Subject: Driverless pallet truck for our two halls

Hello,

We move about 400 pallets a day between two halls, mostly at night, and can't find drivers. We need a driverless low-lift pallet truck that fetches, carries and sets down pallets by itself. We would take 300 a year for our own sites and our sister companies.

The load is an 800 x 1,200 pallet to EN 13698-1, entered from its 800 side, with up to 1,000 kg centred 600 mm from the heel. Loads stand up to 1,500 mm high with the pallet. Pallets may stand 50 mm off their marks. Carry them at least 90 mm clear of the floor, and lift them in 5 s or less.

It should travel at 1.4 m/s on dry indoor concrete, climb 2 % slopes and cross 8 mm door sills. It must run 5 hours on a charge and recharge itself at a dock. Our reflective navigation marks are fixed 1,700 mm above the floor, and stay there.

Doors and aisles limit it to 1,200 mm wide, 2,000 mm high and 1,800 mm long, and it must turn round within a 3.5 m circle. The goods lift between the halls limits the truck itself to 350 kg. People walk in the same aisles, so it must meet ISO 3691-4 and watch the floor in both directions of travel.

Works cost should stay below 15,000 euro. A sheet-metal and welding shop with a small machine shop will build it. There is 12,000 euro for special tooling, and the shop's deburring drum takes nothing longer than 300 mm.

Regards,
Site logistics

The designer's answer:

## What the pallet and the floor ask

Each opening in the pallet's 800 side is 227.5 wide and 100 high, beside a 145 centre block. Forks 170 wide and 560 over both leave 20 outside and 37 inside. Lowered, their top is at 86. A 124 stroke takes it to 210, so the pallet hangs 110 clear.

The truck is estimated at 305 kg, so 1,305 kg moves when laden.

- **Lift:** 9.8 kN of load and about 0.8 kN of forks make 10.6 kN.
- **Drive:** rolling at 2 % and a 2 % slope each take 1,305 x 9.81 x 0.02 = 256 N, together 512 N.
- **Wheel loads, raised:** the load rollers run 1,168 behind the drive wheel and the load sits 816 behind it. The drive wheel gains 9.8 x 352/1,168 = 3.0 kN, and each fork's rollers carry about 3.7 kN.

## Choices that shape the truck

| Question | Taken | Rejected, and why |
|---|---|---|
| Steering | One steered drive wheel in the nose | Two fixed drive wheels: their axle stays parallel to that of the load rollers, so the truck scrubs in every turn. Swivelling rollers don't fit a fork that enters a 100 opening |
| Springing | Rigid drive wheel, two sprung castors | A sprung drive wheel keeps its empty load of 1.6 kN; at 0.6 friction it holds 1.0 kN, against 1.8 kN of brake |
| Roller linkage | Bars that pull | Bars that push: they carry 20 kN, and the pair buckles at 20 kN |
| Lift | One hydraulic ram | A ball screw needs its own reducer and a brake that holds 10.6 kN; judged dearer |
| Battery | Lithium iron phosphate, 19 kg | Lead at 35 Wh/kg, 60 % usable: 98 kg, and the truck passes 350 kg |
| Sensor carrier | Arch with its feet outside the body | A central mast comes down into the electrics over the drive unit |
| Cover | Vacuum-formed ABS | An injection mould this size exceeds the tooling money |

## Grip and steering in a shallow nose

The tyre is 180 x 65. A 3 N m servo motor and a 20:1 reducer inside the hub, 90 % efficient, give 54 N m, or 54/0.09 = 600 N, against 512 N needed. Peak is 1.6 kN. At 3,000 rpm the motor gives 1.4 m/s.

Motor and brake sit on opposite cheeks of the wheel. Where the unit passes the base plate it sweeps a radius of 121, inside a hole of 124.

The brake holds 8 x 20/0.09 = 1.8 kN at the tyre. Laden, the drive wheel carries 4.6 kN, so this asks a friction of 0.39.

Turning the laden wheel on the spot takes 0.8 x 4.6 kN x 65/4 mm = 60 N m, even at a high friction of 0.8. A 400 W motor with a 15:1 gearhead and a 16:112 gear pair gives 113 N m. The wheel hangs in a crossed-roller ring, which takes the brake's moment of 1.8 kN x 0.23 m = 0.41 kN m. A second pinion drives an absolute encoder.

## Lifting both ends of the forks

The ram's 45 bore has 1,590 mm², so 10.6 kN needs 6.7 MPa. The relief valve opens at 9 MPa, or 14.3 kN. A pump of 3 l/min raises the forks at 31 mm/s, in 4 s. The barrel wall of 5 sees 9 x 45/10 = 41 MPa. The ram stands between spherical washers, so that two profile rails alone guide the forks.

At each fork root a bell crank, tied to the frame, pulls two bars that swing the roller arm down. With the forks low, the bars carry 3.5 kN x 168/29 = 20 kN. The pair of 8 x 18 bars has 224 mm² left at its eyes: 89 MPa in S355.

Forks first over an 8 sill, the rollers are pushed back with 0.79 x 3.7 = 2.9 kN. This reverses the bars to (2.9 x 151 - 3.7 x 78)/28 = 5.3 kN. Unsupported, the pair would buckle sideways at 3.9 kN, so two ribs in each fork give every bar a slot. Over the longest free span, 425, the pair then bears 17.6 kN.

## Seeing over a 1,500 load

A raised load reaches 1,610. The lidar's window runs from 1,676 to 1,745, and so takes in the 1,700 marks. The arch also holds a stop button on each side and hides its cables in the right post, the crossbars and the crown.

Two corner scanners watch the floor; a slit in each guard lets them look back along the load. Loaded or empty, the truck itself hides the floor straight behind it, so forks-first travel needs a safety-rated person detector that fits the fork tips, still to be found. A depth camera finds the pallet, because 20 of side clearance doesn't cover a 50 offset.

## How the shop makes it

At 300 a year, laser-cut and folded parts need no dies. This suits both the cost and the tooling limit.

| Pieces | Material | Process and what it asks |
|---|---|---|
| Frame, arch, guards, shell | S235 | Laser, bend, weld; posts sawn from tube; rail seats milled after welding |
| Forks, heel plate, gussets, ribs | S355 | Laser, bend, weld; guide seats milled and pivots reamed afterwards |
| Cranks, roller arms, pull bars | S355 | Laser from plate, reamed; flat, with no welds |
| Cylinder barrel and foot | S355 | Turned, welded, dressed flush |
| Ram; pins, axles, shaft, hub | C45 | Turned, ground where seals or bushes run |
| Steering gear and drive pinion; encoder pinion | C45; aluminium 6061 | Turned, hobbed |
| Motor cup; lidar plates, electrics panel | aluminium 6061 | Turned; laser |
| Cover | ABS | Vacuum-formed with 3° draft, trimmed |
| Charging block | acetal, copper pads | Milled |

Blanks over 300 long don't fit the deburring drum. Their exposed edges are broken 0.3 by hand while still flat.

Motors, reducers, ring, rails, castors, rollers, hydraulic pack, battery, controllers and sensors are bought.

## Leads that twist and rise

The wheel's five leads pass down through the steering ring. A loop above it takes up 95° each way, and clamps on both sides keep the twist from glands and plugs. How long the leads last in this twist is to be tested. The fork leads hang in loops between rear wall and heel plate. Rubber-lined clips hold them clear of the linkage.

## Building and servicing it

The welded frame gets its castors, rails and cylinder. The fork frame, with its linkage, goes on to the rail blocks, and eye-bolt nuts level each fork. The drive unit, finished on the bench, is lowered in. Electrics, shell, battery, cover, arch and guards follow.

Four screws from below release the wheel unit for a tyre change, once its leads are freed. The unplugged battery lifts straight out once the cover, one bracket and its four screws are off.

## Check against the brief

| Target | Verdict |
|---|---|
| 1,000 kg at 600 | Lift force met: 14.3 kN against 10.6 kN. Pull bars met for a single lift: 89 MPa against 355 MPa; fatigue at their eyes still to be worked out. Forks to be proof-loaded |
| Pallet entry | Met: 20 at the sides, 14 in height |
| 400 pallets a day | Not shown: route lengths and the number of trucks are to be asked of the buyer |
| 90 clear; 5 s | Met: 110; 4 s |
| 1.4 m/s; 2 % slope | Speed met nose first: 1.4 m/s; forks first the truck only creeps, until the floor there is watched. Slope to be tested: 600 N against 512 N, which rests on the 2 % taken for rolling |
| 8 mm sills | To be tested, at 0.3 m/s. Lifting the rollers takes 2 x 3.7 kN x 8 mm = 59 J, all that the laden truck then has. Only the drive's peak force, about 31 J over the climb, is left for the impact's loss, which must be worked out first. From a standstill against a sill the drive is too weak, so the controller backs the truck off 0.2 m for a run-up; on the level, 0.3 m/s takes 1,305 x 0.3² / (2 x 344 N) = 0.17 m. Nose first this is missed until the floor behind is watched |
| 5 h | Missed once the battery has aged to 80 %: 2.05 kWh x 0.8 / 400 W = 4.1 h. New, it gives 5.1 h at an estimated 400 W, to be tested. A battery of at least 100 Ah must replace it: 2.56 kWh x 0.8 / 400 W = 5.1 h when aged, so the 400 W must be measured before its size is fixed; room to be found, as leads pass close above and in front of the present one |
| Recharging at a dock | Contacts provided; docking to be tested |
| 1,200 x 2,000 x 1,800 | Met: 1,068 wide, 1,755 high, 1,600 long |
| 3.5 m circle | Met: 2.97 m, forks lowered |
| 350 kg | Met by estimate: 305 kg, or 310 with the larger battery; to be weighed |
| Marks at 1,700 | Window met: 1,676 to 1,745; the beam's height within it is to be checked on the lidar chosen |
| Pallets 50 off | To be tested |
| ISO 3691-4, both directions | Missed forks first: the floor behind the forks is unwatched, loaded or empty; the rest to be tested |
| 15,000 euro | Not costed: bought parts and shop hours must be priced before release; served by one drive wheel, the ram and laser-cut parts |
| 12,000 euro tooling | Not costed: the cover's mould and the welding jigs need prices too; served by the vacuum-formed cover |
| 300 mm drum | Met, at the price of hand deburring |

Three weak spots remain. Empty, the brake is stronger than the grip, so an emergency stop slides the tyre about 0.3 m; the slide must be measured on the halls' concrete, and the scanners' fields set to cover it. The forks have no entry rollers and must not cross bottom boards. Tall loads can tip in curves, so the safety controller limits the speed for every load, by the steering angle: above 10°, to 0.3 m/s.

The weight of a raised 1,500 load sits about 860 high and 134 inside the line from drive wheel to fork rollers. To tip, its 9.8 kN must rise 10.4 mm, which takes 102 J; at 0.3 m/s the laden truck has only 1,305 x 0.3²/2 = 59 J. Up to 10° the curve's radius is at least 6.6 m, so 1.4 m/s gives 1.4²/6.6 = 0.3 m/s² sideways, against 9.81 x 134/860 = 1.5 m/s² for tipping. Both limits are to be tested, with emergency stops.

The model below has neither the person detector nor the larger battery. Both hold up its release, as do the missing prices and the tests of the curve limit and the run-up.

design.py (build123d, millimetres) builds the pieces and their assembly, and ends with product, the parts list, where each made piece names the folder of its shop programs. Its other words: bodies: what moves as one, the first standing still; joins: how the copies of a body hold; joints: a tree, each at 0 in the pose drawn; stops: copies that meet at the end of a range; loops: pins that close a linkage; couples: gears, screws, belts and cables; rolls: how it runs on the floor; springs: their two ends; cables: drawn only; order: each copy with the way it comes from, and how far; show: about six seconds of the product at work; along: threaded on before the wire is fixed; carries: the load of its use; yearly: how many are made in a year; spec: the ratings, loads, sizes and flows of such a product; drives: what moves each axis; tools: tool points with their payload; unit: two parts of one bought reducer or screw. Part 1 of 5:

FILE: design.py
"""Driverless low-lift pallet truck with a sensor arch. x across, y from the nose to the fork tips, z up."""
import math
from functools import cache

from build123d import *


# ---------------------------------------------------------------- sizes
SIDES = (1, -1)
CLEAR = {3: 3.4, 4: 4.5, 5: 5.5, 6: 6.6, 8: 9, 10: 11, 12: 13.5}  # ISO 273 clearance holes
CLINCH = {4: (7.9, 5.4), 5: (8.7, 6.4)}  # self-clinching nuts: body, hole
PITCH = {3: 0.5, 4: 0.7, 5: 0.8, 6: 1, 8: 1.25, 10: 1.5, 12: 1.75, 16: 2}
EDGE_BREAK = 0.3  # of the laser-cut edges that a hand meets; they are drawn square

# Shell and bumper
BODY_HALF, NOSE_Y, NOSE_HALF, SWEEP, NOSE_R, CORNER_R = 422, -240, 185, 10, 63, 70
SHELL_T, SHELL_Z, SHELL_END = 3, (35, 380), -101
TAB_Z, TAB_X = 370, (186, 358)  # the cover reaches down over each light
LIGHT_AT, LIGHT_Z, LIGHT_WINDOW, LENS, LIGHT_STUD = 96, 351, (130, 24), (164, 32, 3), 75
SHELL_SCREWS = [(-120, 170), (-120, 300)]
ISOLATOR_AT, SCANNER_WAY, SCANNER_WAY_D, EARTH_AT = (-120, 225), (-120, 135), 20, (40, 98)
BUMPER_Z, BUMPER_DEEP, BUMPER_HALF, BUMPER_SCREW_Z, BUMPER_WAY_X = (33, 70), 44, 390, 60, 90
CHARGE_Z, CHARGE_BLOCK, CHARGE_BACK = 157, (182, 72, 12), (160, 50, 7)
PAD, PAD_X, PAD_BOLT_X, CHARGE_SCREWS = (74, 48, 12), 41, 62, (170, 60)
PAD_SLEEVE, PAD_THREAD, CHARGE_SINK = (12, 8), 8, (8, 5.5)  # the lead's lug is clamped to its pad through the sleeve

# Cover
COVER_T, COVER_SHEET, COVER_DRAFT, COVER_TOP, LEDGE_Z, BOSS_TOP, DIP_Z = 3, 5, 3, 480, 437, 484, 462
COVER_STOP, COVER_SCREWS, COVER_BRACKET_T = (357, -143), [(387, -127), (387, -109)], 3
BRACKET_FOOT_Z, BRACKET_W, BRACKET_SCREW_Y = 372, 36, 10
ANTENNA_AT, ANTENNA_LEAN, SOUNDER_AT = (56, -50), 45, (0, 5)
CONTROL_X = {"Key switch": -80, "Reset button": -40, "Pendant socket": 40, "Service socket": 80}  # in a row with the sounder
HOOD, HOOD_FOOT, HOOD_T, HOOD_Y, HOOD_CAMERA_Y, HOOD_SCREW_X = (84, 70, 68), 46, 2, -110, -132, 17
STOP_HOLE = 22.3  # IEC 60947-5-1 panel hole

# Arch
ARCH_HALF, POST, POST_WALL, ARCH_FOOT = 450, (25, 50), 2, 45
POST_IN, POST_Y = ARCH_HALF - POST[0], POST[1] / 2
SHOULDER_Z, CROWN_SLOPE, CROWN_R = 1490, 25, 650
SOFFIT_Z, SOFFIT_SLOPE, SOFFIT_R, ARCH_T = 1457, 21, 1100, 2
SIDE_T, SIDE_Y, SIDE_KNEE, SIDE_TOP = 6, (-100, 44), 1132, 1295
SIDE_IN = POST_IN - SIDE_T
SLOT_Y, SLOT_W, SLOTS, SLOT_EYES = -40, 46, [(478, 628), (715, 865), (945, 1115)], (671, 905, 1148)
BAR_Y, UPPER_BAR, LOWER_BAR = (-10, 44), (1191, 1260), (830, 904)
ARCH_STOP_Z, ARCH_WAY_Z, LOWER_WAY_Z, STOP_WAY_Z, CROWN_WAY_Z, WAY_D = 1206, 340, 872, 1164, 1476, 32
POST_WAYS = (ARCH_WAY_Z, LOWER_WAY_Z, STOP_WAY_Z, ARCH_STOP_Z, CROWN_WAY_Z)
ARCH_BOLTS, POST_BOLT_Z = [(-75, 213), (-75, 340)], 213
BOX_X, BOX_TOP, BOX_FRONT, BOX_SCREW = (-410, -228), 1050, -6, 60
WHITE_PLATE, WHITE_TOP, WHITE_TILT, WHITE_SCREW_X, WHITE_ROWS = (150, 220, 3), 868, 6, 58, (18, 51, 170)
WEDGE, WEDGE_SCREW_X, WEDGE_FLOOR = (132, 54, 8), 30, 5
BRACKET_HALF, BRACKET_Y, BRACKET_Z, BRACKET_T, BRACKET_NOSE, BRACKET_ROOT = 66, -142, 1555, 3, 1584, 1622
LIDAR_Y, LIDAR_W, LIDAR_BASE, LIDAR_GAP, LIDAR_PLATE = -93, 120, (104, 98, 20), 25, (104, 98, 8)
LIDAR_POSTS, LIDAR_SCREWS = [(-40, -8), (40, -8), (0, 36)], [(x, y) for x in (-22, 22) for y in (-10, 36)]
TOP_CAMERA_Y, TOP_CAMERA_SCREW_X, TOP_CAMERA_WAY, LIDAR_WAY_X = -36, 30, (18, 1588), 40

# Scanner guards
GUARD_Z, GUARD_T, BAND_T, BAND_TOP, GUARD_OUT, GUARD_NOSE, GUARD_R = (45, 158), 4, 2, 98, 534, -244, 60
SCANNER_AT, SCANNER_W, SCANNER_SCREWS, BAND_TAIL, SCAN_SLIT = (474, -184), 70, 44, 120, (27, 112, 132)
GUARD_BOLTS, GUARD_FOOT_Y = [(-72, 80), (-38, 135)], (-97, -8)

# Drive frame
BASE_Z, BASE_T, WALL_T, BULKHEAD_T, FRAME_TOP = 30, 20, 12, 10, 382
FLOOR_Z, WALL_IN = BASE_Z + BASE_T, SIDE_IN - WALL_T
REAR_Y, REAR_T, SIDE_WALL_Y = 28, 15, -138
BACK_Y = REAR_Y + REAR_T
BULKHEAD_X, BULKHEAD_TOP, PANEL_SCREW_Y = 165, 345, (-212, 10)
BATTERY_WAY, PHASE_WAY, OIL_HOSE_WAY, CHARGE_WAY, LINK_WINDOW = (-149, 306), (-25, 320), (-65, 298), (-207, 165), ((-72, -8), (88, 208))
DECK_Z, DECK_Y, BAY_X, BAY_Y = 110, -190, 265, -95
CASTOR_AT, CASTOR_HOLES, CASTOR_D, CASTOR_TRAIL, CASTOR_ROOM = (325, -115), (80, 60), 80, 28, 160
ROCKER_AT, ROCKER_SWING, CASTOR_SPRING = (-22, -78), 11.5, (28, 4, 38)  # the castor's wheel gives 10 each way; outside, wire and fitted length of its spring
RAIL_X, RAIL_Z, RAIL_PITCH, RAIL_HOLES, RAIL_W, SEAT, SEAT_EDGE, GUIDE_H = 110, (66, 442), 60, 7, 23, (30, 20), 2, 40
BLOCK_Z, BLOCK_HOLES, BLOCK_THREAD, BLOCK_SINK, BLOCK_SEAT, BLOCK_SEAT_R = (132, 274), 35, 8, (11, 6.5), (54, 90, 2), 9
LIFT_SWITCH_Z, HOSE_WAY, FORK_WAY, ARCH_WAY, GROMMET_D = (260, 362), (50, 268), (193, 300), (REAR_Y - 17.5, ARCH_WAY_Z), 30

# Steering; sizes across are from the steering axis. The drive wheel is rigid in the frame between two sprung castors, so its grip grows with the load
STEER_Y, STEER_ROOM, STEER_RANGE = -100, 248, 95
MOUNT_Z, MOUNT_T, MOUNT_PLATE, MOUNT_SCREWS, LEDGE = 240, 12, (320, 224), (286, 170), (40, 40, 20)
MOUNT_TOP = MOUNT_Z + MOUNT_T
MODULE, GEAR_TEETH, PINION_TEETH, SHIFT, BACKLASH, GEAR_Z, GEAR_W = 2, 112, 16, 0.3, 0.1, 198, 20
MESH = MODULE * (GEAR_TEETH + PINION_TEETH) / 2
RING_BORE, RING_OD, RING_W, RING_Z, RING_INNER_PCD, RING_OUTER_PCD, RING_SCREWS = 80, 165, 22, 220, 97, 148, 10
RING_SINK, GEAR_SINK = (9.5, 5.4), (10, 5.5)
ENCODER_ANGLE, FLAG_R, SWITCH_ANGLE, BUFFER_ANGLE, BUFFER = 225, 98, 80, 66, (16, 30)
GEARHEAD_SCREWS, ENCODER_EAR, PINION_Z, PINION_W, SENSE_PINION_Z = (40, 80), 28, 196, 24, 200

# Traction; lengths along the axle are from the tyre's middle
WHEEL_D, TYRE_W, RIM_D, TRACTION_RATIO = 180, 65, 140, 20
AXLE_Z = WHEEL_D / 2
CHEEK_IN, CHEEK_T, CHEEK_R, CHEEK_TOP_HALF, CHEEK_SCREW_Y, CHEEK_EAR = 42, 15, 58, 74, 66, 20
CHEEK_OUT = CHEEK_IN + CHEEK_T
REDUCER_D, REDUCER_HALF, REDUCER_PCD, JOURNAL_D, JOURNAL_END, JOURNAL_PCD, JOURNAL_SEAT = 112, 18, 99, 50, 45, 39, 49.5
HUB_BEARING, HUB_SEAL, HUB_END = (50, 72, 12), (50, 65, 8), 40
CUP_D, CUP_FLOOR, CUP_END, CUP_PCD, CUP_PILOT, STATOR_D, STACK, CUP_WAY = 112, 99, 110, 102, (94, 2.5), 90, (66, 91), 93
BRAKE_PCD, BRAKE_L, SHAFT_END, RESOLVER_EAR = 90, 49.8, (-88, 122), 23
INPUT_SEAL, INPUT_SEAT, INPUT_MOUTH = (20, 26, 4), 5, 27  # it keeps the reducer's grease out of the motor
DRIVE_KEY, BRAKE_KEY, BRAKE_KEY_AT = (5, 20), (4, 16), -73
TRAY, TRAY_Z, GLAND_D, GLAND_R, GLAND_FLAT, GLAND_ANGLE = (120, 86, 2), 184, 12, 55, 10, 22
COMB, COMB_EAR, COMB_SCREW_Y, PHASE_D, SIGNAL_D, LEAD_PITCH = (10, 84, 11), (16, 4), 35, 7, 5, 10.5
LEAD_SQUEEZE = 0.1  # a clamp's slot is lower than its lead by this share, so that it grips the sheath

# Fork frame; heights are with the forks lowered. 560 over the forks: they enter the open 800 side of a pallet to EN 13698-1, and aren't meant to cross bottom boards
LIFT, FORK_X, FORK_W, FORK_H, FORK_L, FORK_TOP, FORK_T, FORK_R = 124, 195, 170, 60, 1200, 86, 6, 13.5
HEEL_Y, HEEL_T, HEEL_SHOULDER, HEEL_TOP = BACK_Y + SEAT[1] + GUIDE_H - BLOCK_SEAT[2], 15, 263, 324
FORK_TIP, FORK_IN, FORK_LOW = HEEL_Y + HEEL_T + FORK_L, FORK_W / 2 - FORK_T, FORK_TOP - FORK_H
TIP_L, TIP_HALF, TIP_R, NOSE_BAND = 96, 42, 20, (4, 40)
RIB_Y, FORK_LANE, FORK_EYE_Z, HEEL_EYE = (500, 877), (66, 54), 60, (-211, 125)
STIFFENER, STIFFENER_Y, ROD_ROOM, ROD_SLOT = (50, 12), (125, 950), 25, 14
CARRIAGE_FRONT, GUSSET_Z, GUSSET_END, RAM_RIB_X, RAM_RIB_T, RAM_HEAD_Z, RAM_HEAD_T = BACK_Y + 4, (20, 250), 250, 66, 12, 295, 20
LUG_IN, LUG_T, PIN_WAY = 32, 8, 25
LUG_OUT = LUG_IN + LUG_T
LIFT_SWITCHES = [(FORK_X + LUG_IN + LUG_T / 2, z) for z in LIFT_SWITCH_Z]

CRANK_AT, CRANK_L, HORN_L, HORN_ANGLE, ANCHOR_Y, LINK_L, LINK_T = (72, 43), 122, 34, 58, -30, 80, 8
ARM_AT, ARM_L, ARM_EYE_L, ARM_EYE_ANGLE, ROD_L, ROD_H = (990, 64), 170, 32, -57, 900, 18
LEVER_T, BOSS_R, EYE_R, ARM_END_R, YOKE_W, CRANK_SLOT = 20, 21, 15, 19, 37, 14
ROLLER_D, ROLLER_W, ROLLER_GAP, AXLE_SEAT = 74, 60, 11, 25
HUB_D, HUB_L, PIVOT_D, PIVOT_BUSH, PIN_D, PIN_BUSH = 30, 60, 20, 23, 16, 18
ANCHOR_D, ANCHOR_L, ANCHOR_EYE, ANCHOR_LUG, ANCHOR_LUG_Z = 16, 80, (32, 17), (40, 80, 20), 220  # DIN 444 eye bolt

# Lift cylinder. It stands between two spherical washers, so that the rails alone guide the forks
RAM_Y, BORE, BARREL_D, RAM_D, FOOT_H, FOOT_SPIGOT, PISTON_H, GLAND_IN, GLAND_OUT, GLAND_THREAD = 72, 45, 55, 30, 32, 8, 26, 24, 12, 48
PORT_X, PORT_Z, PORT_FACE, PORT_DEEP, PORT_D, PORT_CORE, G_QUARTER = 25, 15, 21, 15, 13.16, 11.8, 1.337  # ISO 1179-1 port G 1/4
OIL_WAY, OIL_WAY_X, OIL_ROOM = 6, 12, (38, 2)
BARREL_BEVEL = 4  # the seam to the foot is welded through on to the spigot, and dressed flush to pass the heel plate
BALL_WASHER, KEEPER, KEEPER_THREAD, KEEPER_PAD = (10.5, 21, 6.5), (10, 30), 13, (10.5, 20, 3.5)  # DIN 6319 C and D; ISO 7379 shoulder screw
FOOT_Z = FLOOR_Z + BALL_WASHER[2]
BARREL_L, RAM_L = FOOT_SPIGOT + PISTON_H + LIFT + GLAND_IN, RAM_HEAD_Z - BALL_WASHER[2] - FOOT_Z - FOOT_H - FOOT_SPIGOT

# Electrics
BAY_Z, PANEL_T = DECK_Z + WALL_T, 6
PANEL_TOP = BULKHEAD_TOP + PANEL_T
BATTERY, BATTERY_X, BATTERY_SCREWS = (180, 200, 258), -311, [(x, z) for x in (-300, -375) for z in (240, 340)]
PACK_AT, PACK_SCREWS, PACK_STUDS = (275, REAR_Y - 45, 225), [(250, 236), (300, 236)], [(15, -58, 137), (20, -22, 154)]
TRACTION_DRIVE, TRACTION_DRIVE_AT, STEERING_DRIVE, STEERING_DRIVE_AT = (96, 100, 45), (-35, 184), (96, 60, 35), (-35, 285)
CONTACTORS, MINUS_AT, MINUS_PITCH, DECK_EAR, FUSE_BOX, FUSE_BOX_AT = [(299, -142), (243, -142)], (349, -142), 22, 38, (60, 44, 42), (134, -186)
NAVIGATOR, NAVIGATOR_AT, SAFETY, SAFETY_AT, CONVERTER, CONVERTER_AT = (140, 100, 50), (-82, -35), (88, 90, 60), (49, -40), (90, 56, 30), (44, -192)
BOARD, BOARD_AT, BOARD_HOLES, BOARD_T, SPACER_H = (130, 70), (-82, -187), (120, 60), 1.6, 5
BOARD_PLUGS = {"supply": (-46, 25), "control": (12, -26), **{name: (12 * k - 12, 25) for k, name in enumerate(("sounder", "lights", "charger", "pump"))}}
CLIP_D, CLIP_REACH, CLIP_RUN, CLIP_ARC = 4, 11, 3.21, 268  # P-clip
CLIP_W, CLIP_T, CLIP_LINER, CLIP_BEND, FORK_CLIP_AT, PANEL_COMB_AT = 12, 0.8, 1.5, 1.5, (197, 236), (105, -25)
CLIP_WALL, CLIP_LEG = CLIP_T + CLIP_LINER, 2 * CLIP_T + 0.2
HEEL_CLIP_X, TIP_CLIP_AT = -185, [(50, 1040), (0, 1125)]  # they keep the sensors' leads clear of crank, roller arm and rollers
BOND_AT = (-215, 118)
LED_BOARD, LED_PLUG = (164, 30), (58, -9)


# ---------------------------------------------------------------- drawing helpers
def sin(a):
    return math.sin(math.radians(a))


def cos(a):
    return math.cos(math.radians(a))


def tan(a):
    return math.tan(math.radians(a))


def polar(r, a):
    return (r * cos(a), r * sin(a))


def circle_of(pcd, count, first=0):
    return [polar(pcd / 2, first + 360 * k / count) for k in range(count)]


def corners_of(size, at=(0, 0)):
    return [(at[0] + i * size[0] / 2, at[1] + j * size[1] / 2) for i in SIDES for j in SIDES]


def both(half):
    """A half outline and its mirror image."""
    return [*half, *[(-c[0], *c[1:]) for c in half[::-1]]]


def outline(*corners):
    """A face through corners (x, y) or (x, y, radius)."""
    points, runs, edges = [Vector(*c[:2]) for c in corners], [], []
    for k, (p, c) in enumerate(zip(points, corners)):
        a, b = (points[k - 1] - p).normalized(), (points[(k + 1) % len(points)] - p).normalized()
        r, half = c[2] if len(c) > 2 else 0, a.get_angle(b) / 2
        runs.append((p + a * (r / tan(half)), p + (a + b).normalized() * (r / sin(half) - r), p + b * (r / tan(half))) if r else (p,))
    for run, following in zip(runs, runs[1:] + runs[:1]):
        edges += [Edge.make_three_point_arc(*run)] if len(run) == 3 else []
        edges += [Edge.make_line(run[-1], following[0])] if (following[0] - run[-1]).length > 1e-6 else []
    face = Face(Wire(edges))
    return face if face.normal_at().Z > 0 else -face


def beside(path, by):
    """The path of corners (x, y[, radius]) moved to its left."""
    points = [Vector(*c[:2]) for c in path]
    ways = [(b - a).normalized() for a, b in zip(points, points[1:])]
    moved = []
    for p, c, a, b in zip(points, path, ways[:1] + ways, ways + ways[-1:]):
        q = p + Vector(-a.Y - b.Y, a.X + b.X) * (by / (1 + a.dot(b)))
        moved.append((q.X, q.Y, c[2] - by * math.copysign(1, a.cross(b).Z)) if len(c) > 2 else (q.X, q.Y))
    return moved


def strip(path, t):
    """The section of a bent sheet: one face follows the path, the metal lies on its left."""
    return outline(*path, *beside(path, t)[::-1])


def lever(*eyes):
    """A face drawn tight round circles (x, y, radius), listed anticlockwise."""
    ways = [math.degrees(math.atan2(b[1] - a[1], b[0] - a[0]) - math.acos((a[2] - b[2]) / math.dist(a[:2], b[:2]))) for a, b in zip(eyes, eyes[1:] + eyes[:1])]
    rim = lambda eye, a: Vector(*eye[:2]) + Vector(*polar(eye[2], a))
    edges = []
    for k, eye in enumerate(eyes):
        start, sweep = ways[k - 1], (ways[k] - ways[k - 1]) % 360
        edges += [Edge.make_three_point_arc(*[rim(eye, start + sweep * f) for f in (0, 0.5, 1)]), Edge.make_line(rim(eye, ways[k]), rim(eyes[(k + 1) % len(eyes)], ways[k]))]
    return Face(Wire(edges))


def holes(d, *spots):
    with Locations(*spots):
        Circle(d / 2, mode=Mode.SUBTRACT)


def window(u, v, r=0):
    add(outline((u[0], v[0], r), (u[1], v[0], r), (u[1], v[1], r), (u[0], v[1], r)), mode=Mode.SUBTRACT)


def block(x, y, z, mode=Mode.ADD):
    with Locations((sum(x) / 2, sum(y) / 2, sum(z) / 2)):
        Box(abs(x[1] - x[0]), abs(y[1] - y[0]), abs(z[1] - z[0]), mode=mode)


def at(point, axis=(0, 0, 1), x=None):
    """The place whose z axis points along axis."""
    return Location(Plane(origin=point, z_dir=axis, x_dir=x or ((0, 1, 0) if abs(axis[0]) > 0.9 else Vector(1, 0, 0) - Vector(axis).normalized() * Vector(axis).normalized().X)))


def boss(d, z0, z1, *spots, mode=Mode.ADD):
    with Locations(*(spots or [(0, 0)])):
        with Locations((0, 0, (z0 + z1) / 2)):
            Cylinder(d / 2, abs(z1 - z0), mode=mode)


def bore(d, z0, z1, *spots):
    boss(d, z0, z1, *spots, mode=Mode.SUBTRACT)


def blind_thread(d, depth, *places):
    """Tapped holes down from the places, drilled two pitches deeper."""
    bore(d, -depth, 0, *places)
    bore(round(d - PITCH[d], 1), -depth - 2 * PITCH[d], 0, *places)


def drilled(d, depth, *places):
    """Blind holes down from the places, with the drill's point."""
    bore(d, -depth, 0, *places)
    with Locations(*[(p if isinstance(p, Location) else Pos(*p)) * Pos(0, 0, -depth) for p in places]):
        Cone(0, d / 2, 0.3 * d, align=(Align.CENTER, Align.CENTER, Align.MAX), mode=Mode.SUBTRACT)


def turned(*steps, mode=Mode.ADD):
    """Revolves a closed profile of (diameter, z) or (diameter, z, chamfer) about z."""
    points, profile = [Vector(s[0] / 2, s[1]) for s in steps], []
    for k, (p, s) in enumerate(zip(points, steps)):
        profile += [p + (q - p).normalized() * s[2] for q in (points[k - 1], points[(k + 1) % len(points)])] if len(s) > 2 else [p]
    revolve(Plane.XZ * outline(*[(p.X, p.Y) for p in profile]), Axis.Z, mode=mode)


def hexagon(across, z0, z1, mode=Mode.ADD):
    extrude(Pos(0, 0, z0) * outline(*circle_of(across / cos(30), 6)), z1 - z0, mode=mode)


def gear_outline(teeth, shift):
    """Involute teeth at 20 degrees, one of them on +x."""
    pitch_r = MODULE * teeth / 2
    base, root, tip = pitch_r * cos(20), pitch_r + MODULE * (shift - 1.25), pitch_r + MODULE * (shift + 1)
    involute = lambda r: math.tan(a := math.acos(min(base / r, 1))) - a
    half = lambda r: math.degrees((MODULE * (math.pi / 2 + 2 * shift * tan(20)) - BACKLASH) / (2 * pitch_r) + involute(pitch_r) - involute(r))
    steps = 2 if teeth > 50 else 5
    flank = [root + (tip - root) * k / steps for k in range(steps + 1)]
    return outline(*[polar(r, 360 * k / teeth + s * half(r)) for k in range(teeth) for s in (-1, 1) for r in flank[::-s]])


def keyway(shaft, width, depth, z0, z1):
    block((0, shaft / 2 + depth), (-width / 2, width / 2), (z0, z1), Mode.SUBTRACT)


def key_seat(shaft, key, z, depth):
    extrude(at((shaft / 2 - depth, 0, z), (1, 0, 0), (0, 0, 1)) * lever(((key[0] - key[1]) / 2, 0, key[0] / 2), ((key[1] - key[0]) / 2, 0, key[0] / 2)), key[0], mode=Mode.SUBTRACT)


def body_plan(inset, end):
    """The body's front from left to right, inset from the shell's face, ending at y = end on both sides."""
    half = [(NOSE_HALF, NOSE_Y, NOSE_R), (BODY_HALF, NOSE_Y + (BODY_HALF - NOSE_HALF) * tan(SWEEP), CORNER_R), (BODY_HALF, end)]
    return beside([(-c[0], *c[1:]) for c in half[::-1]] + half, inset)


def facet(side, along, z):
    """A place on the swept part of the shell's face, its z axis pointing out."""
    return at((side * (NOSE_HALF + along * cos(SWEEP)), NOSE_Y + along * sin(SWEEP), z), (side * sin(SWEEP), -cos(SWEEP), 0))


ALONG_X, ALONG_Y, FORWARD, UP, DOWN = (1, 0, 0), (0, 1, 0), (0, -1, 0), (0, 0, 1), (0, 0, -1)
RAIL_SCREW_Z = [sum(RAIL_Z) / 2 + RAIL_PITCH * (k - (RAIL_HOLES - 1) / 2) for k in range(RAIL_HOLES)]
DRIVE_SCREWS = [(y + i * (size[0] / 2 + 7), z + j * (size[1] / 2 - 10)) for size, (y, z) in ((TRACTION_DRIVE, TRACTION_DRIVE_AT), (STEERING_DRIVE, STEERING_DRIVE_AT)) for i in SIDES for j in SIDES]
DECK_SCREWS = [(x, y + s * DECK_EAR) for x, y in (*CONTACTORS, MINUS_AT) for s in SIDES]
UNIT_SCREWS = [(x + s * (size[0] / 2 + 7), y) for size, (x, y) in ((NAVIGATOR, NAVIGATOR_AT), (CONVERTER, CONVERTER_AT)) for s in SIDES]
UNIT_SCREWS += [(x, y + s * (long / 2 + 7)) for long, (x, y) in ((SAFETY[1], SAFETY_AT), (FUSE_BOX[0], FUSE_BOX_AT)) for s in SIDES]
BUMPER_SPOTS = [at((s * 110, NOSE_Y, BUMPER_SCREW_Z), FORWARD) for s in SIDES] + [facet(s, 140, BUMPER_SCREW_Z) for s in SIDES]
BLOCK_SEATS = [(s * RAIL_X, z) for s in SIDES for z in BLOCK_Z]
BLOCK_SCREWS = [p for seat in BLOCK_SEATS for p in corners_of((BLOCK_HOLES, BLOCK_HOLES), seat)]
CHEEK_SCREWS = corners_of((2 * CHEEK_IN + CHEEK_T, 2 * CHEEK_SCREW_Y))
INNER_RING_SCREWS, OUTER_RING_SCREWS = circle_of(RING_INNER_PCD, RING_SCREWS), circle_of(RING_OUTER_PCD, RING_SCREWS, 18)
BULKHEAD_WAYS = [BATTERY_WAY, PHASE_WAY, OIL_HOSE_WAY, CHARGE_WAY]
BRACKET_MID = (COVER_SCREWS[0][1] + COVER_SCREWS[1][1]) / 2
BRACKET_SCREWS = [(WALL_T / 2, s * BRACKET_SCREW_Y) for s in SIDES]
COMB_SCREWS = [(0, s * COMB_SCREW_Y) for s in SIDES]
ENCODER_AT = polar(MESH, ENCODER_ANGLE)
ENCODER_SCREWS = [(ENCODER_AT[0], ENCODER_AT[1] + s * ENCODER_EAR) for s in SIDES]


# ---------------------------------------------------------------- drive frame: a weldment
def make_base_plate():
    with BuildPart() as plate:
        with BuildSketch():
            rear = [(FORK_X + CRANK_SLOT, BACK_Y), (FORK_X + CRANK_SLOT, 0, 6), (FORK_X - CRANK_SLOT, 0, 6), (FORK_X - CRANK_SLOT, BACK_Y), (140, BACK_Y, 6), (140, HEEL_Y - 3, 15)]
            add(outline(*body_plan(SHELL_T + 0.3, BACK_Y), *both(rear)))
            holes(STEER_ROOM, (0, STEER_Y))
            holes(CASTOR_ROOM, *[(s * CASTOR_AT[0], CASTOR_AT[1]) for s in SIDES])
            holes(CLEAR[10], (0, RAM_Y))
        extrude(amount=BASE_T)
    return plate.part


def make_rear_wall():
    with BuildPart() as wall:
        with BuildSketch(Plane.XZ):
            inner, outer, top = FORK_X - CRANK_SLOT, FORK_X + CRANK_SLOT, LINK_WINDOW[1][1]
            add(outline(*both([(inner, FLOOR_Z), (inner, top, 8), (outer, top, 8), (outer, FLOOR_Z), (WALL_IN, FLOOR_Z), (WALL_IN, FRAME_TOP)])))
            window((HOSE_WAY[0] - 20, HOSE_WAY[0] + 20), (HOSE_WAY[1] - 22, HOSE_WAY[1] + 22), 12)
            holes(GROMMET_D, *[(s * FORK_WAY[0], FORK_WAY[1]) for s in SIDES])
            holes(CLEAR[8], *BATTERY_SCREWS, *PACK_SCREWS)
            holes(12, *LIFT_SWITCHES)  # M12 x 1; a heel gusset clears the lower switch when down, and covers the upper one when up
        extrude(amount=-REAR_T)
    return wall.part


def make_side_wall():
    step, way = BRACKET_MID + BRACKET_W / 2 + 2, SCANNER_WAY_D / 2 + 3
    with BuildPart() as wall:
        with BuildSketch(Plane.YZ):
            add(outline((SIDE_WALL_Y, FLOOR_Z), (BACK_Y, FLOOR_Z), (BACK_Y, FRAME_TOP), (step, FRAME_TOP), (step, BRACKET_FOOT_Z, 2), (SIDE_WALL_Y, BRACKET_FOOT_Z, 2)))
            window((SIDE_WALL_Y - 20, ISOLATOR_AT[0] + 22), (ISOLATOR_AT[1] - 22, ISOLATOR_AT[1] + 22), 15)
            window((SIDE_WALL_Y - 20, SCANNER_WAY[0] + way), (SCANNER_WAY[1] - way, SCANNER_WAY[1] + way), 10)
            holes(GROMMET_D, ARCH_WAY)
            holes(10, *ARCH_BOLTS, (POST_Y, POST_BOLT_Z))
            holes(8, *GUARD_BOLTS)
            holes(6, *SHELL_SCREWS)
            holes(4, *DRIVE_SCREWS)
        extrude(amount=WALL_T)
        blind_thread(5, 11, *[(x, BRACKET_MID + y, BRACKET_FOOT_Z) for x, y in BRACKET_SCREWS])
    return wall.part


def make_bulkhead():
    front = NOSE_Y + SHELL_T + 1
    with BuildPart() as wall:
        with BuildSketch(Plane.YZ):
            add(outline((front, FLOOR_Z), (REAR_Y, FLOOR_Z), (REAR_Y, BULKHEAD_TOP), (front, BULKHEAD_TOP, 5)))
            window(*LINK_WINDOW, 20)  # the link pins are reached through it
            holes(GROMMET_D, *BULKHEAD_WAYS)
            holes(5, BOND_AT)
        extrude(amount=BULKHEAD_T)
        blind_thread(5, 11, *[(BULKHEAD_T / 2, y, BULKHEAD_TOP) for y in PANEL_SCREW_Y])
    return wall.part


def make_deck():
    inner = BULKHEAD_X + BULKHEAD_T
    with BuildPart() as deck:
        with BuildSketch():
            add(outline((inner, DECK_Y), (WALL_IN - 22, DECK_Y, 10), (WALL_IN, DECK_Y + 35, 10), (WALL_IN, REAR_Y), (BAY_X, REAR_Y), (BAY_X, BAY_Y, 10), (inner, BAY_Y)))
            holes(8, *corners_of(CASTOR_HOLES, CASTOR_AT))
            holes(5, *DECK_SCREWS)
        extrude(amount=WALL_T)
    return deck.part


def make_link_lug():
    wide, long, high = ANCHOR_LUG
    root = REAR_Y - ANCHOR_Y
    with BuildPart() as lug:
        with BuildSketch():
            add(outline(*both([(wide / 2, root - long, 3), (wide / 2, root, 3)])))
            holes(ANCHOR_D + 1, (0, 0))
        extrude(amount=high)
    return lug.part


LEDGE_HOLE = (MOUNT_SCREWS[0] / 2 - BULKHEAD_X + LEDGE[0] / 2, 0)


def make_drive_ledge():
    with BuildPart() as ledge:
        Box(*LEDGE, align=(Align.CENTER, Align.CENTER, Align.MAX))
        bore(12, -LEDGE[2], 0, LEDGE_HOLE)
    return ledge.part


def make_rail_seat():
    """The rail is pushed against its raised edge."""
    length = RAIL_Z[1] - RAIL_Z[0]
    with BuildPart() as seat:
        Box(length, *SEAT, align=(Align.CENTER, Align.CENTER, Align.MIN))
        block((-length / 2, length / 2), (RAIL_W / 2, SEAT[0] / 2), (SEAT[1], SEAT[1] + SEAT_EDGE))
        with GridLocations(RAIL_PITCH, 1, RAIL_HOLES, 1):
            Hole(6 / 2)
    return seat.part


def make_cover_bracket():
    """It is screwed on to the side wall, and comes off to let the battery out."""
    t, foot = COVER_BRACKET_T, BRACKET_FOOT_Z - (LEDGE_Z - COVER_T)
    with BuildPart() as bracket:
        with BuildSketch(Plane.XZ):
            add(strip([(WALL_T - 0.5, foot + t), (-4, foot + t, t), (-4, 0, 2 * t), (-32, 0)], t))
        extrude(amount=BRACKET_W / 2, both=True)
        bore(CLINCH[5][1], -t, 0, *[(x - WALL_IN, y - BRACKET_MID) for x, y in COVER_SCREWS])
        bore(CLEAR[5], foot, foot + t, *BRACKET_SCREWS)
    return bracket.part


# ---------------------------------------------------------------- shell, cover and what they carry
def make_shell():
    with BuildPart() as shell:
        with BuildSketch(Plane.XY.offset(SHELL_Z[0])):
            add(strip(body_plan(0, SHELL_END), SHELL_T))
        extrude(amount=SHELL_Z[1] - SHELL_Z[0])
        for s in SIDES:
            with Locations(facet(s, 0, 0)):
                block([s * ((x - NOSE_HALF) / cos(SWEEP) + spare) for x, spare in zip(TAB_X, (-1, 1))], (TAB_Z - 1, FRAME_TOP), (-10, 10), Mode.SUBTRACT)
            with BuildSketch(facet(s, LIGHT_AT, LIGHT_Z)):
                RectangleRounded(*LIGHT_WINDOW, 4)
                with GridLocations(2 * LIGHT_STUD, 1, 2, 1):
                    Circle(3 / 2)
            extrude(amount=-SHELL_T, mode=Mode.SUBTRACT)
            side = lambda spot: at((s * BODY_HALF, *spot), (s, 0, 0))
            bore(CLEAR[6], -SHELL_T, 0, *map(side, SHELL_SCREWS))
            bore(SCANNER_WAY_D, -SHELL_T, 0, side(SCANNER_WAY))  # passes the M12 plug of the scanner's lead
        bore(STOP_HOLE, -SHELL_T, 0, at((BODY_HALF, *ISOLATOR_AT), ALONG_X))
        bore(CLEAR[6], -SHELL_T, 0, *BUMPER_SPOTS)
        with BuildSketch(Plane.XZ.offset(-NOSE_Y)):
            with Locations((0, CHARGE_Z)):
                RectangleRounded(CHARGE_BACK[0] + 0.6, CHARGE_BACK[1] + 0.6, 10)
                with GridLocations(*CHARGE_SCREWS, 2, 2):
                    Circle(CLINCH[4][1] / 2)
            with Locations(EARTH_AT, (BUMPER_WAY_X, BUMPER_SCREW_Z)):
                Circle(CLEAR[5] / 2)
        extrude(amount=-SHELL_T, mode=Mode.SUBTRACT)
    return shell.part


def frustum(corners, z, low, high, inset):
    """A solid from low to high whose plan at z has the corners (x, y, lean of the next side in degrees), each side moved in by inset."""
    sides = []
    for a, b in zip(corners, corners[1:] + corners[:1]):
        way = (Vector(*b[:2]) - Vector(*a[:2])).normalized()
        inward = Vector(-way.Y, way.X)
        sides.append((inward, inward.dot(Vector(*a[:2])) + inset / cos(a[2]), tan(a[2])))

    def corner(first, second, h):
        (m, c), (p, q) = [(n, d + lean * (h - z)) for n, d, lean in (first, second)]
        return Vector((c * p.Y - q * m.Y) / m.cross(p).Z, (m.X * q - p.X * c) / m.cross(p).Z, h)

    foot, top = [[corner(sides[k - 1], side, h) for k, side in enumerate(sides)] for h in (low, high)]
    walls = [(foot[k - 1], foot[k], top[k], top[k - 1]) for k in range(len(sides))]
    return Solid(Shell([Face(Wire.make_polygon(w)) for w in (foot, top, *walls)])).fix()


def mirrored_plan(half, front_lean):
    return [*half, *[(-c[0], c[1], lean) for c, lean in zip(half[::-1], [*[c[2] for c in half[-2::-1]], front_lean])]]


def softened(solid, upright, rim=0, end=-1):
    solid = solid.fillet(upright, [e for e in solid.edges() if abs(e.tangent_at(0).Z) > 0.05])
    return solid.fillet(rim, solid.edges().group_by(Axis.Z)[end]) if rim else solid


@cache
def cover_form(inset, low=TAB_Z):
    """The cover as a solid: its outer face at inset 0, the forming tool's face at COVER_T."""
    skirt = [(NOSE_HALF, NOSE_Y, COVER_DRAFT), (392, NOSE_Y + (392 - NOSE_HALF) * tan(SWEEP), COVER_DRAFT), (SIDE_IN - 2, -165, COVER_DRAFT), (SIDE_IN - 2, BACK_Y - 2, COVER_DRAFT)]
    roof = [(175, -182, 54), (318, -157, 72), (318, 20, 30)]
    with BuildPart() as form:
        add(softened(frustum(mirrored_plan(skirt, COVER_DRAFT), TAB_Z, low, COVER_TOP + 20, inset), 28 - inset))
        add(softened(frustum(mirrored_plan(roof, 54), COVER_TOP, low - 10, COVER_TOP - inset, inset), 60 - inset, 30 - inset), mode=Mode.INTERSECT)
        fillet([e for e in form.edges(Select.NEW) if e.center().Z > FRAME_TOP], 12 - inset)
        ledge = softened(frustum([(328, -300, 0), (500, -300, 0), (500, -90, -40), (328, -90, -40)], LEDGE_Z, LEDGE_Z - inset, COVER_TOP + 15, -inset), 30 + inset, 6 + inset, 0)
        dip = softened(frustum(mirrored_plan([(125, -15, -35), (125, 100, 0)], -35), DIP_Z, DIP_Z - inset, COVER_TOP + 15, -inset), 20 + inset, 6 + inset, 0)
        for hollow in (ledge, ledge.mirror(Plane.YZ), dip):
            add(hollow, mode=Mode.SUBTRACT)
            fillet(form.edges(Select.NEW), 8 - inset)
        add(softened(frustum(mirrored_plan([(50, -229, 4), (100, -170, 4), (100, -85, 4)], 4), 430, 430, BOSS_TOP - inset, inset), 16 - inset, 12 - inset))
        fillet(form.edges(Select.NEW), 4 + inset)
    return form.part


COVER_HOLES = {STOP_HOLE: [(s * COVER_STOP[0], COVER_STOP[1], LEDGE_Z) for s in SIDES] + [(x, SOUNDER_AT[1], DIP_Z) for x in (SOUNDER_AT[0], *CONTROL_X.values())],
               CLEAR[5]: [(s * x, y, LEDGE_Z) for s in SIDES for x, y in COVER_SCREWS],
               CLEAR[4]: [(s * HOOD_SCREW_X, HOOD_CAMERA_Y, BOSS_TOP) for s in SIDES],
               8.2: [(s * ANTENNA_AT[0], ANTENNA_AT[1], COVER_TOP) for s in SIDES],
               12: [(0, HOOD_CAMERA_Y, BOSS_TOP)]}


def make_cover():
    with BuildPart() as cover:
        add(cover_form(0))
        add(cover_form(COVER_T, TAB_Z - 10), mode=Mode.SUBTRACT)
        with BuildSketch(Plane.XY.offset(TAB_Z - 1)):  # trimmed all round but for the two tabs
            Rectangle(4 * BODY_HALF, 4 * BODY_HALF)
            for s in SIDES:
                window(sorted(s * x for x in TAB_X), (NOSE_Y - 10, STEER_Y))
        extrude(amount=FRAME_TOP - TAB_Z + 1, mode=Mode.SUBTRACT)
        for d, spots in COVER_HOLES.items():
            bore(d, -COVER_T - 1, 1, *spots)
    return cover.part


def make_camera_hood():
    width, deep, high = HOOD
    with BuildPart() as hood:
        with BuildSketch(Plane.YZ):
            add(strip([(-HOOD_FOOT, 0), (0, 0, 2 * HOOD_T), (0, high, 2 * HOOD_T), (-deep, high)], HOOD_T))
        extrude(amount=width / 2, both=True)
        fillet(hood.edges().filter_by(Axis.Z).filter_by_position(Axis.Y, -deep, -HOOD_FOOT), 8)
        bore(CLEAR[4], 0, HOOD_T, *[(s * HOOD_SCREW_X, HOOD_CAMERA_Y - HOOD_Y) for s in SIDES])
        bore(12, 0, HOOD_T, (0, HOOD_CAMERA_Y - HOOD_Y))
    return hood.part


def make_charging_insulator():
    with BuildPart() as insulator:
        with BuildSketch():
            RectangleRounded(*CHARGE_BLOCK[:2], 4)
        extrude(amount=CHARGE_BLOCK[2])
        with BuildSketch():
            RectangleRounded(*CHARGE_BACK[:2], 10)
        extrude(amount=-CHARGE_BACK[2])
        with BuildSketch(Plane.XY.offset(CHARGE_BLOCK[2])):
            with GridLocations(2 * PAD_X, 1, 2, 1):
                RectangleRounded(PAD[0] + 0.4, PAD[1] + 0.4, 7)
        extrude(amount=1 - PAD[2], mode=Mode.SUBTRACT)
        bore(PAD_SLEEVE[0] + 0.5, -CHARGE_BACK[2], 1, *[(s * PAD_BOLT_X, 0) for s in SIDES])
        with Locations(*[(*p, CHARGE_BLOCK[2]) for p in corners_of(CHARGE_SCREWS)]):
            CounterBoreHole(CLEAR[4] / 2, CHARGE_SINK[0] / 2, CHARGE_SINK[1])
    return insulator.part


def make_charging_pad():
    with BuildPart() as pad:
        with BuildSketch():
            RectangleRounded(*PAD[:2], 7)
        extrude(amount=PAD[2])
        blind_thread(6, PAD_THREAD, at((PAD_BOLT_X - PAD_X, 0, 0), DOWN))
    return pad.part


def make_light_lens():
    with BuildPart() as lens:
        with BuildSketch():
            RectangleRounded(*LENS[:2], 3)
            holes(CLEAR[3], (LIGHT_STUD, 0), (-LIGHT_STUD, 0))
        extrude(amount=LENS[2])
    return lens.part


def make_led_board():
    with BuildPart() as board:
        with BuildSketch():
            Rectangle(*LED_BOARD)
            holes(3.2, (LIGHT_STUD, 0), (-LIGHT_STUD, 0))
        extrude(amount=BOARD_T)
    return board.part


def make_output_board():
    with BuildPart() as board:
        with BuildSketch():
            Rectangle(*BOARD)
            holes(3.2, *corners_of(BOARD_HOLES))
        extrude(amount=BOARD_T)
    return board.part


def make_electrics_panel():
    half = BULKHEAD_X + BULKHEAD_T
    with BuildPart() as panel:
        with BuildSketch():
            add(outline(*both([(half, NOSE_Y + 10, 6), (half, REAR_Y - 6, 6)])))
            window((MESH - 36, half + 20), (STEER_Y - 36, STEER_Y + 36), 5)
            window((-85, 76), (-142, -112), 12)
            holes(CLEAR[5], *[(s * (half - BULKHEAD_T / 2), y) for s in SIDES for y in PANEL_SCREW_Y])
            holes(5, *[(PANEL_COMB_AT[0], PANEL_COMB_AT[1] + y) for x, y in COMB_SCREWS])
            holes(4, *UNIT_SCREWS)
            holes(3, *corners_of(BOARD_HOLES, BOARD_AT))
        extrude(amount=PANEL_T)
    return panel.part


# ---------------------------------------------------------------- arch: a weldment
def arched(half, z, slope, r):
    """A path from right to left that rises at slope from both ends to a round top."""
    return [(half, z), (0, z + half * tan(slope), r), (-half, z)]


CROWN_PATH, SOFFIT_PATH = arched(ARCH_HALF, SHOULDER_Z, CROWN_SLOPE, CROWN_R), arched(POST_IN, SOFFIT_Z, SOFFIT_SLOPE, SOFFIT_R)
POST_TOP = SHOULDER_Z - ARCH_T / cos(CROWN_SLOPE) + POST[0] / 2 * tan(CROWN_SLOPE)


def make_post():
    with BuildPart() as post:
        with BuildSketch(Plane.XY.offset(ARCH_FOOT)):
            RectangleRounded(*POST, 2 * POST_WALL)
            RectangleRounded(POST[0] - 2 * POST_WALL, POST[1] - 2 * POST_WALL, POST_WALL, mode=Mode.SUBTRACT)
        extrude(amount=POST_TOP + POST[0] - ARCH_FOOT)
        split(bisect_by=Plane((0, 0, POST_TOP), z_dir=(sin(CROWN_SLOPE), 0, cos(CROWN_SLOPE))), keep=Keep.BOTTOM)
        outer, inner = [lambda z, s=s: at((s * POST[0] / 2, 0, z), (s, 0, 0)) for s in SIDES]
        bore(STOP_HOLE, -POST_WALL, 0, outer(ARCH_STOP_Z))
        bore(18, -POST_WALL, 0, outer(POST_BOLT_Z))
        bore(CLEAR[10], -POST_WALL, 0, inner(POST_BOLT_Z))
        bore(WAY_D, -POST_WALL, 0, *map(inner, POST_WAYS))
    return post.part


def make_side_plate():
    with BuildPart() as plate:
        with BuildSketch(Plane.YZ):
            add(outline((SIDE_Y[0], ARCH_FOOT, 6), (SIDE_Y[1] + 2, ARCH_FOOT), (SIDE_Y[1] + 2, SIDE_TOP), (0, SIDE_TOP, 6), (SIDE_Y[0], SIDE_KNEE, 40)))
            for low, high in SLOTS:
                with Locations((SLOT_Y, (low + high) / 2)):
                    SlotOverall(high - low, SLOT_W, rotation=90, mode=Mode.SUBTRACT)
            holes(24, *[(SLOT_Y, z) for z in SLOT_EYES])
            holes(WAY_D, *[(POST_Y - 1, z) for z in POST_WAYS[:-1]])
            holes(CLEAR[10], *ARCH_BOLTS, (POST_Y, POST_BOLT_Z))
            holes(CLEAR[8], *GUARD_BOLTS)
        extrude(amount=SIDE_T)
    return plate.part


def make_crown_face():
    reach = 0.5  # into the round corner of each post
    top = arched(POST_IN + reach, POST_TOP + (POST[0] / 2 - reach) * tan(CROWN_SLOPE), CROWN_SLOPE, CROWN_R - ARCH_T)
    with BuildPart() as face:
        with BuildSketch(Plane.XZ):
            add(outline(*top, *arched(POST_IN + reach, SOFFIT_Z - reach * tan(SOFFIT_SLOPE), SOFFIT_SLOPE, SOFFIT_R)[::-1]))
            holes(12, TOP_CAMERA_WAY)
        extrude(amount=ARCH_T / 2, both=True)
    return face.part


def make_crown_strip():
    with BuildPart() as top:
        with BuildSketch(Plane.XZ):
            add(strip(CROWN_PATH, ARCH_T))
        extrude(amount=-POST[1])
        axis = Pos(0, POST_Y, CROWN_PATH[1][1] - CROWN_R / cos(CROWN_SLOPE)) * Rot(0, math.degrees(LIDAR_WAY_X / CROWN_R), 0)
        with Locations(axis):  # the lidar's leads go in here
            block((-12, 12), (-10, 10), (CROWN_R - 10, CROWN_R + 10), Mode.SUBTRACT)
    return top.part


def make_soffit_strip():
    with BuildPart() as soffit:
        with BuildSketch(Plane.XZ):
            add(strip(SOFFIT_PATH, ARCH_T))
        extrude(amount=-POST[1])
    return soffit.part


def crossbar_section(top):
    return strip([(BAR_Y[1], top), (BAR_Y[0], top, 2 * ARCH_T), (BAR_Y[0], top - 150)], ARCH_T)


def upper_bar_outline(top):
    return outline(*both([(310, UPPER_BAR[0], 60), (SIDE_IN, SIDE_KNEE + 6), (SIDE_IN, top)]))


def lower_bar_outline(top):
    low = LOWER_BAR[0]
    return outline(*both([(80, low - 28, 15), (118, low, 15), (332, low, 15), (372, low - 28, 15), (SIDE_IN, low - 28), (SIDE_IN, top)]))


def make_upper_crossbar():
    low, top = UPPER_BAR
    with BuildPart() as bar:
        with BuildSketch(Plane.YZ):
            add(crossbar_section(top))
        extrude(amount=SIDE_IN, both=True)
        with BuildSketch(Plane.XZ):
            add(upper_bar_outline(top + 1))
        extrude(amount=POST[1], both=True, mode=Mode.INTERSECT)
        block((-180, 180), (BAR_Y[0], BAR_Y[0] + 22), (top - 7, top), Mode.SUBTRACT)
        bore(16, -ARCH_T, 0, at((366, BAR_Y[0], low + 12), FORWARD))
        block((133, 153), (BAR_Y[0], BAR_Y[0] + ARCH_T), (low, low + 5), Mode.SUBTRACT)
    return bar.part


def make_upper_back_plate():
    with BuildPart() as plate:
        with BuildSketch(Plane.XZ):
            add(upper_bar_outline(UPPER_BAR[1] - ARCH_T))
        extrude(amount=ARCH_T)
    return plate.part


WEDGE_Z, DISPLAY_WAY = WHITE_TOP - 8 - WEDGE[1] / 2, (sum(BOX_X) / 2, sum(BAR_Y) / 2, LOWER_BAR[1])


def make_lower_crossbar():
    top = LOWER_BAR[1]
    with BuildPart() as bar:
        with BuildSketch(Plane.YZ):
            add(crossbar_section(top))
        extrude(amount=SIDE_IN, both=True)
        with BuildSketch(Plane.XZ):
            add(lower_bar_outline(top + 1))
        extrude(amount=POST[1], both=True, mode=Mode.INTERSECT)
        bore(CLINCH[4][1], -ARCH_T, 0, *[at((s * WEDGE_SCREW_X, BAR_Y[0], WEDGE_Z), FORWARD) for s in SIDES])
        bore(20, -ARCH_T, 0, DISPLAY_WAY)
    return bar.part


def make_lower_back_plate():
    with BuildPart() as plate:
        with BuildSketch(Plane.XZ):
            add(lower_bar_outline(LOWER_BAR[1] - ARCH_T))
        extrude(amount=ARCH_T)
    return plate.part


BOX_W, BOX_H, BOX_D = BOX_X[1] - BOX_X[0], BOX_TOP - LOWER_BAR[1], BAR_Y[1] - 2 * ARCH_T - BOX_FRONT
DISPLAY_SCREWS = [(s * BOX_SCREW, BOX_D / 2 + 4) for s in SIDES]


def make_display_box():
    t, half = ARCH_T, BOX_W / 2
    with BuildPart() as box:
        with BuildSketch():
            add(strip([(-half, BOX_D), (-half, 0, 2 * t), (half, 0, 2 * t), (half, BOX_D)], t))
        extrude(amount=BOX_H - 2 * t - 1)
        with BuildSketch(Plane.YZ):
            add(strip([(BOX_D, BOX_H), (0, BOX_H, 2 * t), (0, BOX_H - 10)], t))
        extrude(amount=half - 2 * t - 1, both=True)
        bore(CLEAR[4], BOX_H - t, BOX_H, *DISPLAY_SCREWS)
    return box.part

WHITE_SCREWS = [(s * WHITE_SCREW_X, -row) for row in WHITE_ROWS for s in SIDES]
WHITE = at((0, BAR_Y[0] - WEDGE[2], WHITE_TOP), (0, -cos(WHITE_TILT), sin(WHITE_TILT)))  # the plate's back, at its top edge


def make_white_plate():
    with BuildPart() as plate:
        with BuildSketch():
            RectangleRounded(*WHITE_PLATE[:2], 14, align=(Align.CENTER, Align.MAX))
            holes(CLEAR[4], *WHITE_SCREWS)
        extrude(amount=WHITE_PLATE[2])
    return plate.part


WEDGE_SECTION = [(y * -(WEDGE[2] + (WHITE_TOP - WEDGE_Z - z) * tan(WHITE_TILT)), z) for y, z in ((0, -WEDGE[1] / 2), (0, WEDGE[1] / 2), (1, WEDGE[1] / 2), (1, -WEDGE[1] / 2))]
WEDGE_THREADS = [Pos(0, -BAR_Y[0], -WEDGE_Z) * WHITE * Pos(*p) for p in WHITE_SCREWS[:4]]


def make_plate_wedge():
    spots = [at((s * WEDGE_SCREW_X, 0, 0), FORWARD) for s in SIDES]
    with BuildPart() as wedge:
        with BuildSketch(Plane.YZ):
            add(outline(*WEDGE_SECTION))
        extrude(amount=WEDGE[0] / 2, both=True)
        bore(4, -20, 1, *WEDGE_THREADS)
        bore(CLEAR[4], 0, 20, *spots)
        bore(8, WEDGE_FLOOR, 20, *spots)
    return wedge.part


TOP_CAMERA_SCREWS = [(s * TOP_CAMERA_SCREW_X, TOP_CAMERA_Y) for s in SIDES]


def make_lidar_bracket():
    t, half = BRACKET_T, BRACKET_HALF
    with BuildPart() as bracket:
        with BuildSketch(Plane.XZ):
            add(strip([(-half, 100), (-half, 0, 2 * t), (half, 0, 2 * t), (half, 100)], t))
        extrude(amount=-BRACKET_Y)
        with BuildSketch(Plane.YZ):
            add(outline((0, 0), (0, BRACKET_ROOT - BRACKET_Z), (BRACKET_Y, BRACKET_NOSE - BRACKET_Z, 5), (BRACKET_Y, 0)))
        extrude(amount=half, both=True, mode=Mode.INTERSECT)
        bore(CLEAR[6], 0, t, *[(x, LIDAR_Y + y) for x, y in LIDAR_POSTS])
        bore(CLEAR[4], 0, t, *[(x, LIDAR_Y + y) for x, y in TOP_CAMERA_SCREWS])
    return bracket.part


def make_lidar_base():
    with BuildPart() as base:
        with BuildSketch():
            RectangleRounded(*LIDAR_BASE[:2], 4)
            holes(CLEAR[6], *LIDAR_POSTS)
            holes(CLEAR[4], *TOP_CAMERA_SCREWS)
        extrude(amount=LIDAR_BASE[2])
    return base.part


def make_lidar_plate():
    with BuildPart() as plate:
        with BuildSketch():
            RectangleRounded(*LIDAR_PLATE[:2], 12)
            holes(6, *LIDAR_POSTS)
            holes(CLEAR[5], *LIDAR_SCREWS)
        extrude(amount=LIDAR_PLATE[2])
    return plate.part


# ---------------------------------------------------------------- scanner guards: weldments, drawn for the right side
GUARD_EDGE = [(405, -203), (446, GUARD_NOSE, 48), (GUARD_OUT, GUARD_NOSE, GUARD_R), (GUARD_OUT, -160, GUARD_R), (ARCH_HALF + 6, -4)]
GUARD_INNER = [(POST_IN, -4), (POST_IN, -150, 60)]
GUARD_INSIDE = (GUARD_Z[0] + GUARD_T, GUARD_Z[1] - GUARD_T)
SCANNER_SPOTS = [(SCANNER_AT[0] + x, SCANNER_AT[1] + y) for x, y in circle_of(SCANNER_SCREWS * math.sqrt(2), 4)]


def make_guard_roof():
    with BuildPart() as roof:
        with BuildSketch():
            add(outline(*GUARD_EDGE, *GUARD_INNER))
        extrude(amount=GUARD_T)
    return roof.part


def make_guard_floor():
    with BuildPart() as floor:
        with BuildSketch():
            add(outline(*GUARD_EDGE, *GUARD_INNER))
            holes(CLEAR[4], *SCANNER_SPOTS)
        extrude(amount=GUARD_T)
    return floor.part


def make_guard_foot():
    with BuildPart() as foot:
        with BuildSketch(Plane.YZ):
            add(outline(*[(GUARD_FOOT_Y[i], GUARD_INSIDE[j]) for i, j in ((0, 0), (1, 0), (1, 1), (0, 1))]))
            holes(CLEAR[8], *GUARD_BOLTS)
        extrude(amount=GUARD_T)
    return foot.part


@cache
def make_guard_band_right():
    low, high = GUARD_INSIDE
    path = beside(GUARD_EDGE, 1)
    start, end = Vector(*path[0]), Vector(*path[-1])
    way = (end - Vector(*path[-2][:2])).normalized()
    tail = lambda back, z: at(end - way * back + Vector(0, 0, z), (way.Y, -way.X, 0), tuple(way))
    with BuildPart() as band:
        with BuildSketch(Plane.XY.offset(low)):
            add(strip(path, BAND_T))
        extrude(amount=high - low)
        with Locations(tail(BAND_TAIL, 0)):  # cut down to a rail where the scanner looks out
            block((-300, 0), (BAND_TOP, high), (-200, 100), Mode.SUBTRACT)
            block((0, BAND_TAIL - SCAN_SLIT[0]), SCAN_SLIT[1:], (-10, 10), Mode.SUBTRACT)  # through this slit it looks straight back along the load
        with BuildSketch(Plane.XY.offset(low + 6)):  # the window
            with Locations(at(start, x=(1, -1, 0))):
                with Locations((12, 0)):
                    Rectangle(300, 400, align=(Align.MIN, Align.CENTER))
            window((0, 600), (GUARD_NOSE + GUARD_R + 3, 0))
            window((GUARD_OUT - GUARD_R - 8, GUARD_OUT - GUARD_R), (GUARD_NOSE, GUARD_NOSE + 10))  # a bar ties the two rails between their bends
        extrude(amount=BAND_TOP - low - 14, mode=Mode.SUBTRACT)
        bore(22, -10, 10, *[tail((end.Y - y) / way.Y, z) for y, z in GUARD_BOLTS[:1]])
        with Locations(tail((end.Y - GUARD_BOLTS[1][0]) / way.Y, GUARD_BOLTS[1][1])):
            Cylinder(22 / 2, 20, mode=Mode.SUBTRACT)
    return band.part


def make_guard_band_left():
    with BuildPart() as band:
        add(mirror(make_guard_band_right(), Plane.YZ, mode=Mode.PRIVATE))
    return band.part


# ---------------------------------------------------------------- fork frame: a weldment
def tip_edge(start):
    """The taper of a fork's tip, from its right side round to its left."""
    return both([(FORK_W / 2, FORK_TIP - TIP_L + start), (TIP_HALF, FORK_TIP, TIP_R)])


@cache
def bent_fork():
    half, bend, end = FORK_W / 2, FORK_R + FORK_T, FORK_TIP - TIP_L
    with BuildPart() as fork:
        with BuildSketch(Plane.XZ.offset(-HEEL_Y)):
            add(strip([(half, FORK_LOW), (half, FORK_TOP, bend), (-half, FORK_TOP, bend), (-half, FORK_LOW)], FORK_T))
        extrude(amount=HEEL_Y - end)
        with BuildSketch(Plane.YZ):  # the side walls rise toward the tip
            add(outline((end - 110, FORK_LOW), (end, FORK_LOW), (end, FORK_TOP - FORK_T - NOSE_BAND[1])))
        extrude(amount=half, both=True, mode=Mode.SUBTRACT)
        with BuildSketch(Plane.XY.offset(FORK_TOP)):
            neck = half - bend
            add(outline((neck, end), (neck, end + FORK_T), (half - 3, end + FORK_T), *tip_edge(0)[1:3], (3 - half, end + FORK_T), (-neck, end + FORK_T), (-neck, end)))
        extrude(amount=-FORK_T)
        with BuildSketch(Plane.XY.offset(FORK_TOP)):  # windows over the pull bars' front end and the roller arm
            add(outline(*both([(ROD_ROOM, HEEL_Y), (ROD_ROOM, GUSSET_END - 20, 12)])))
            add(outline(*both([(CRANK_SLOT, ARM_AT[0] - 30, 8), (CRANK_SLOT, ARM_AT[0] + 55, 8)])))
        extrude(amount=-FORK_T, mode=Mode.SUBTRACT)
    return fork.part


TIP_CLIP_SCREWS = [(s * (x - CLIP_REACH), y) for x, y in TIP_CLIP_AT for s in SIDES]


def make_fork():
    with BuildPart() as fork:
        add(bent_fork())
        bore(PIN_WAY, -FORK_W / 2, FORK_W / 2, at((0, *ARM_AT), ALONG_X))  # the pivot pin goes in through the wall, and lies wholly inside
        bore(5, FORK_TOP - FORK_T, FORK_TOP, *TIP_CLIP_SCREWS)  # M5, on both hands, so that one fork serves either side
    return fork.part


def make_nose_band():
    t, high = NOSE_BAND
    with BuildPart() as band:
        with BuildSketch(Plane.XY.offset(FORK_TOP - FORK_T)):
            add(strip(tip_edge(t / 2), t))
        extrude(amount=-high)
        bore(18, -t, 0, at((0, FORK_TIP, FORK_EYE_Z), ALONG_Y))  # M18 x 1
    return band.part


def make_fork_rib():
    """A slot for each pull bar steadies it sideways when a step in the floor pushes the rollers back."""
    low, top, corner = FORK_LOW + STIFFENER[1], FORK_TOP - FORK_T, FORK_R + 1.5
    outer, inner = [(YOKE_W - LINK_T + s * ROD_SLOT) / 2 for s in SIDES]
    with BuildPart() as rib:
        with BuildSketch(Plane.XZ):
            add(outline(*both([(inner, low), (inner, top - 10, 4), (outer, top - 10, 4), (outer, low), (FORK_IN, low), (FORK_IN, top - corner), (FORK_IN - corner, top)])))
            holes(12, *[(s * FORK_LANE[0], FORK_LANE[1]) for s in SIDES])
        extrude(amount=FORK_T / 2, both=True)
    return rib.part


def make_pivot_lug():
    root, low, top, end = RIB_Y[1] + FORK_T / 2, FORK_LOW + STIFFENER[1], FORK_TOP - FORK_T, ARM_AT[0] + 32
    with BuildPart() as lug:
        with BuildSketch(Plane.YZ):
            add(outline((root, low), (end, low, 25), (end, top), (root, top)))
            holes(PIVOT_D, ARM_AT)
        extrude(amount=LUG_T / 2, both=True)
    return lug.part
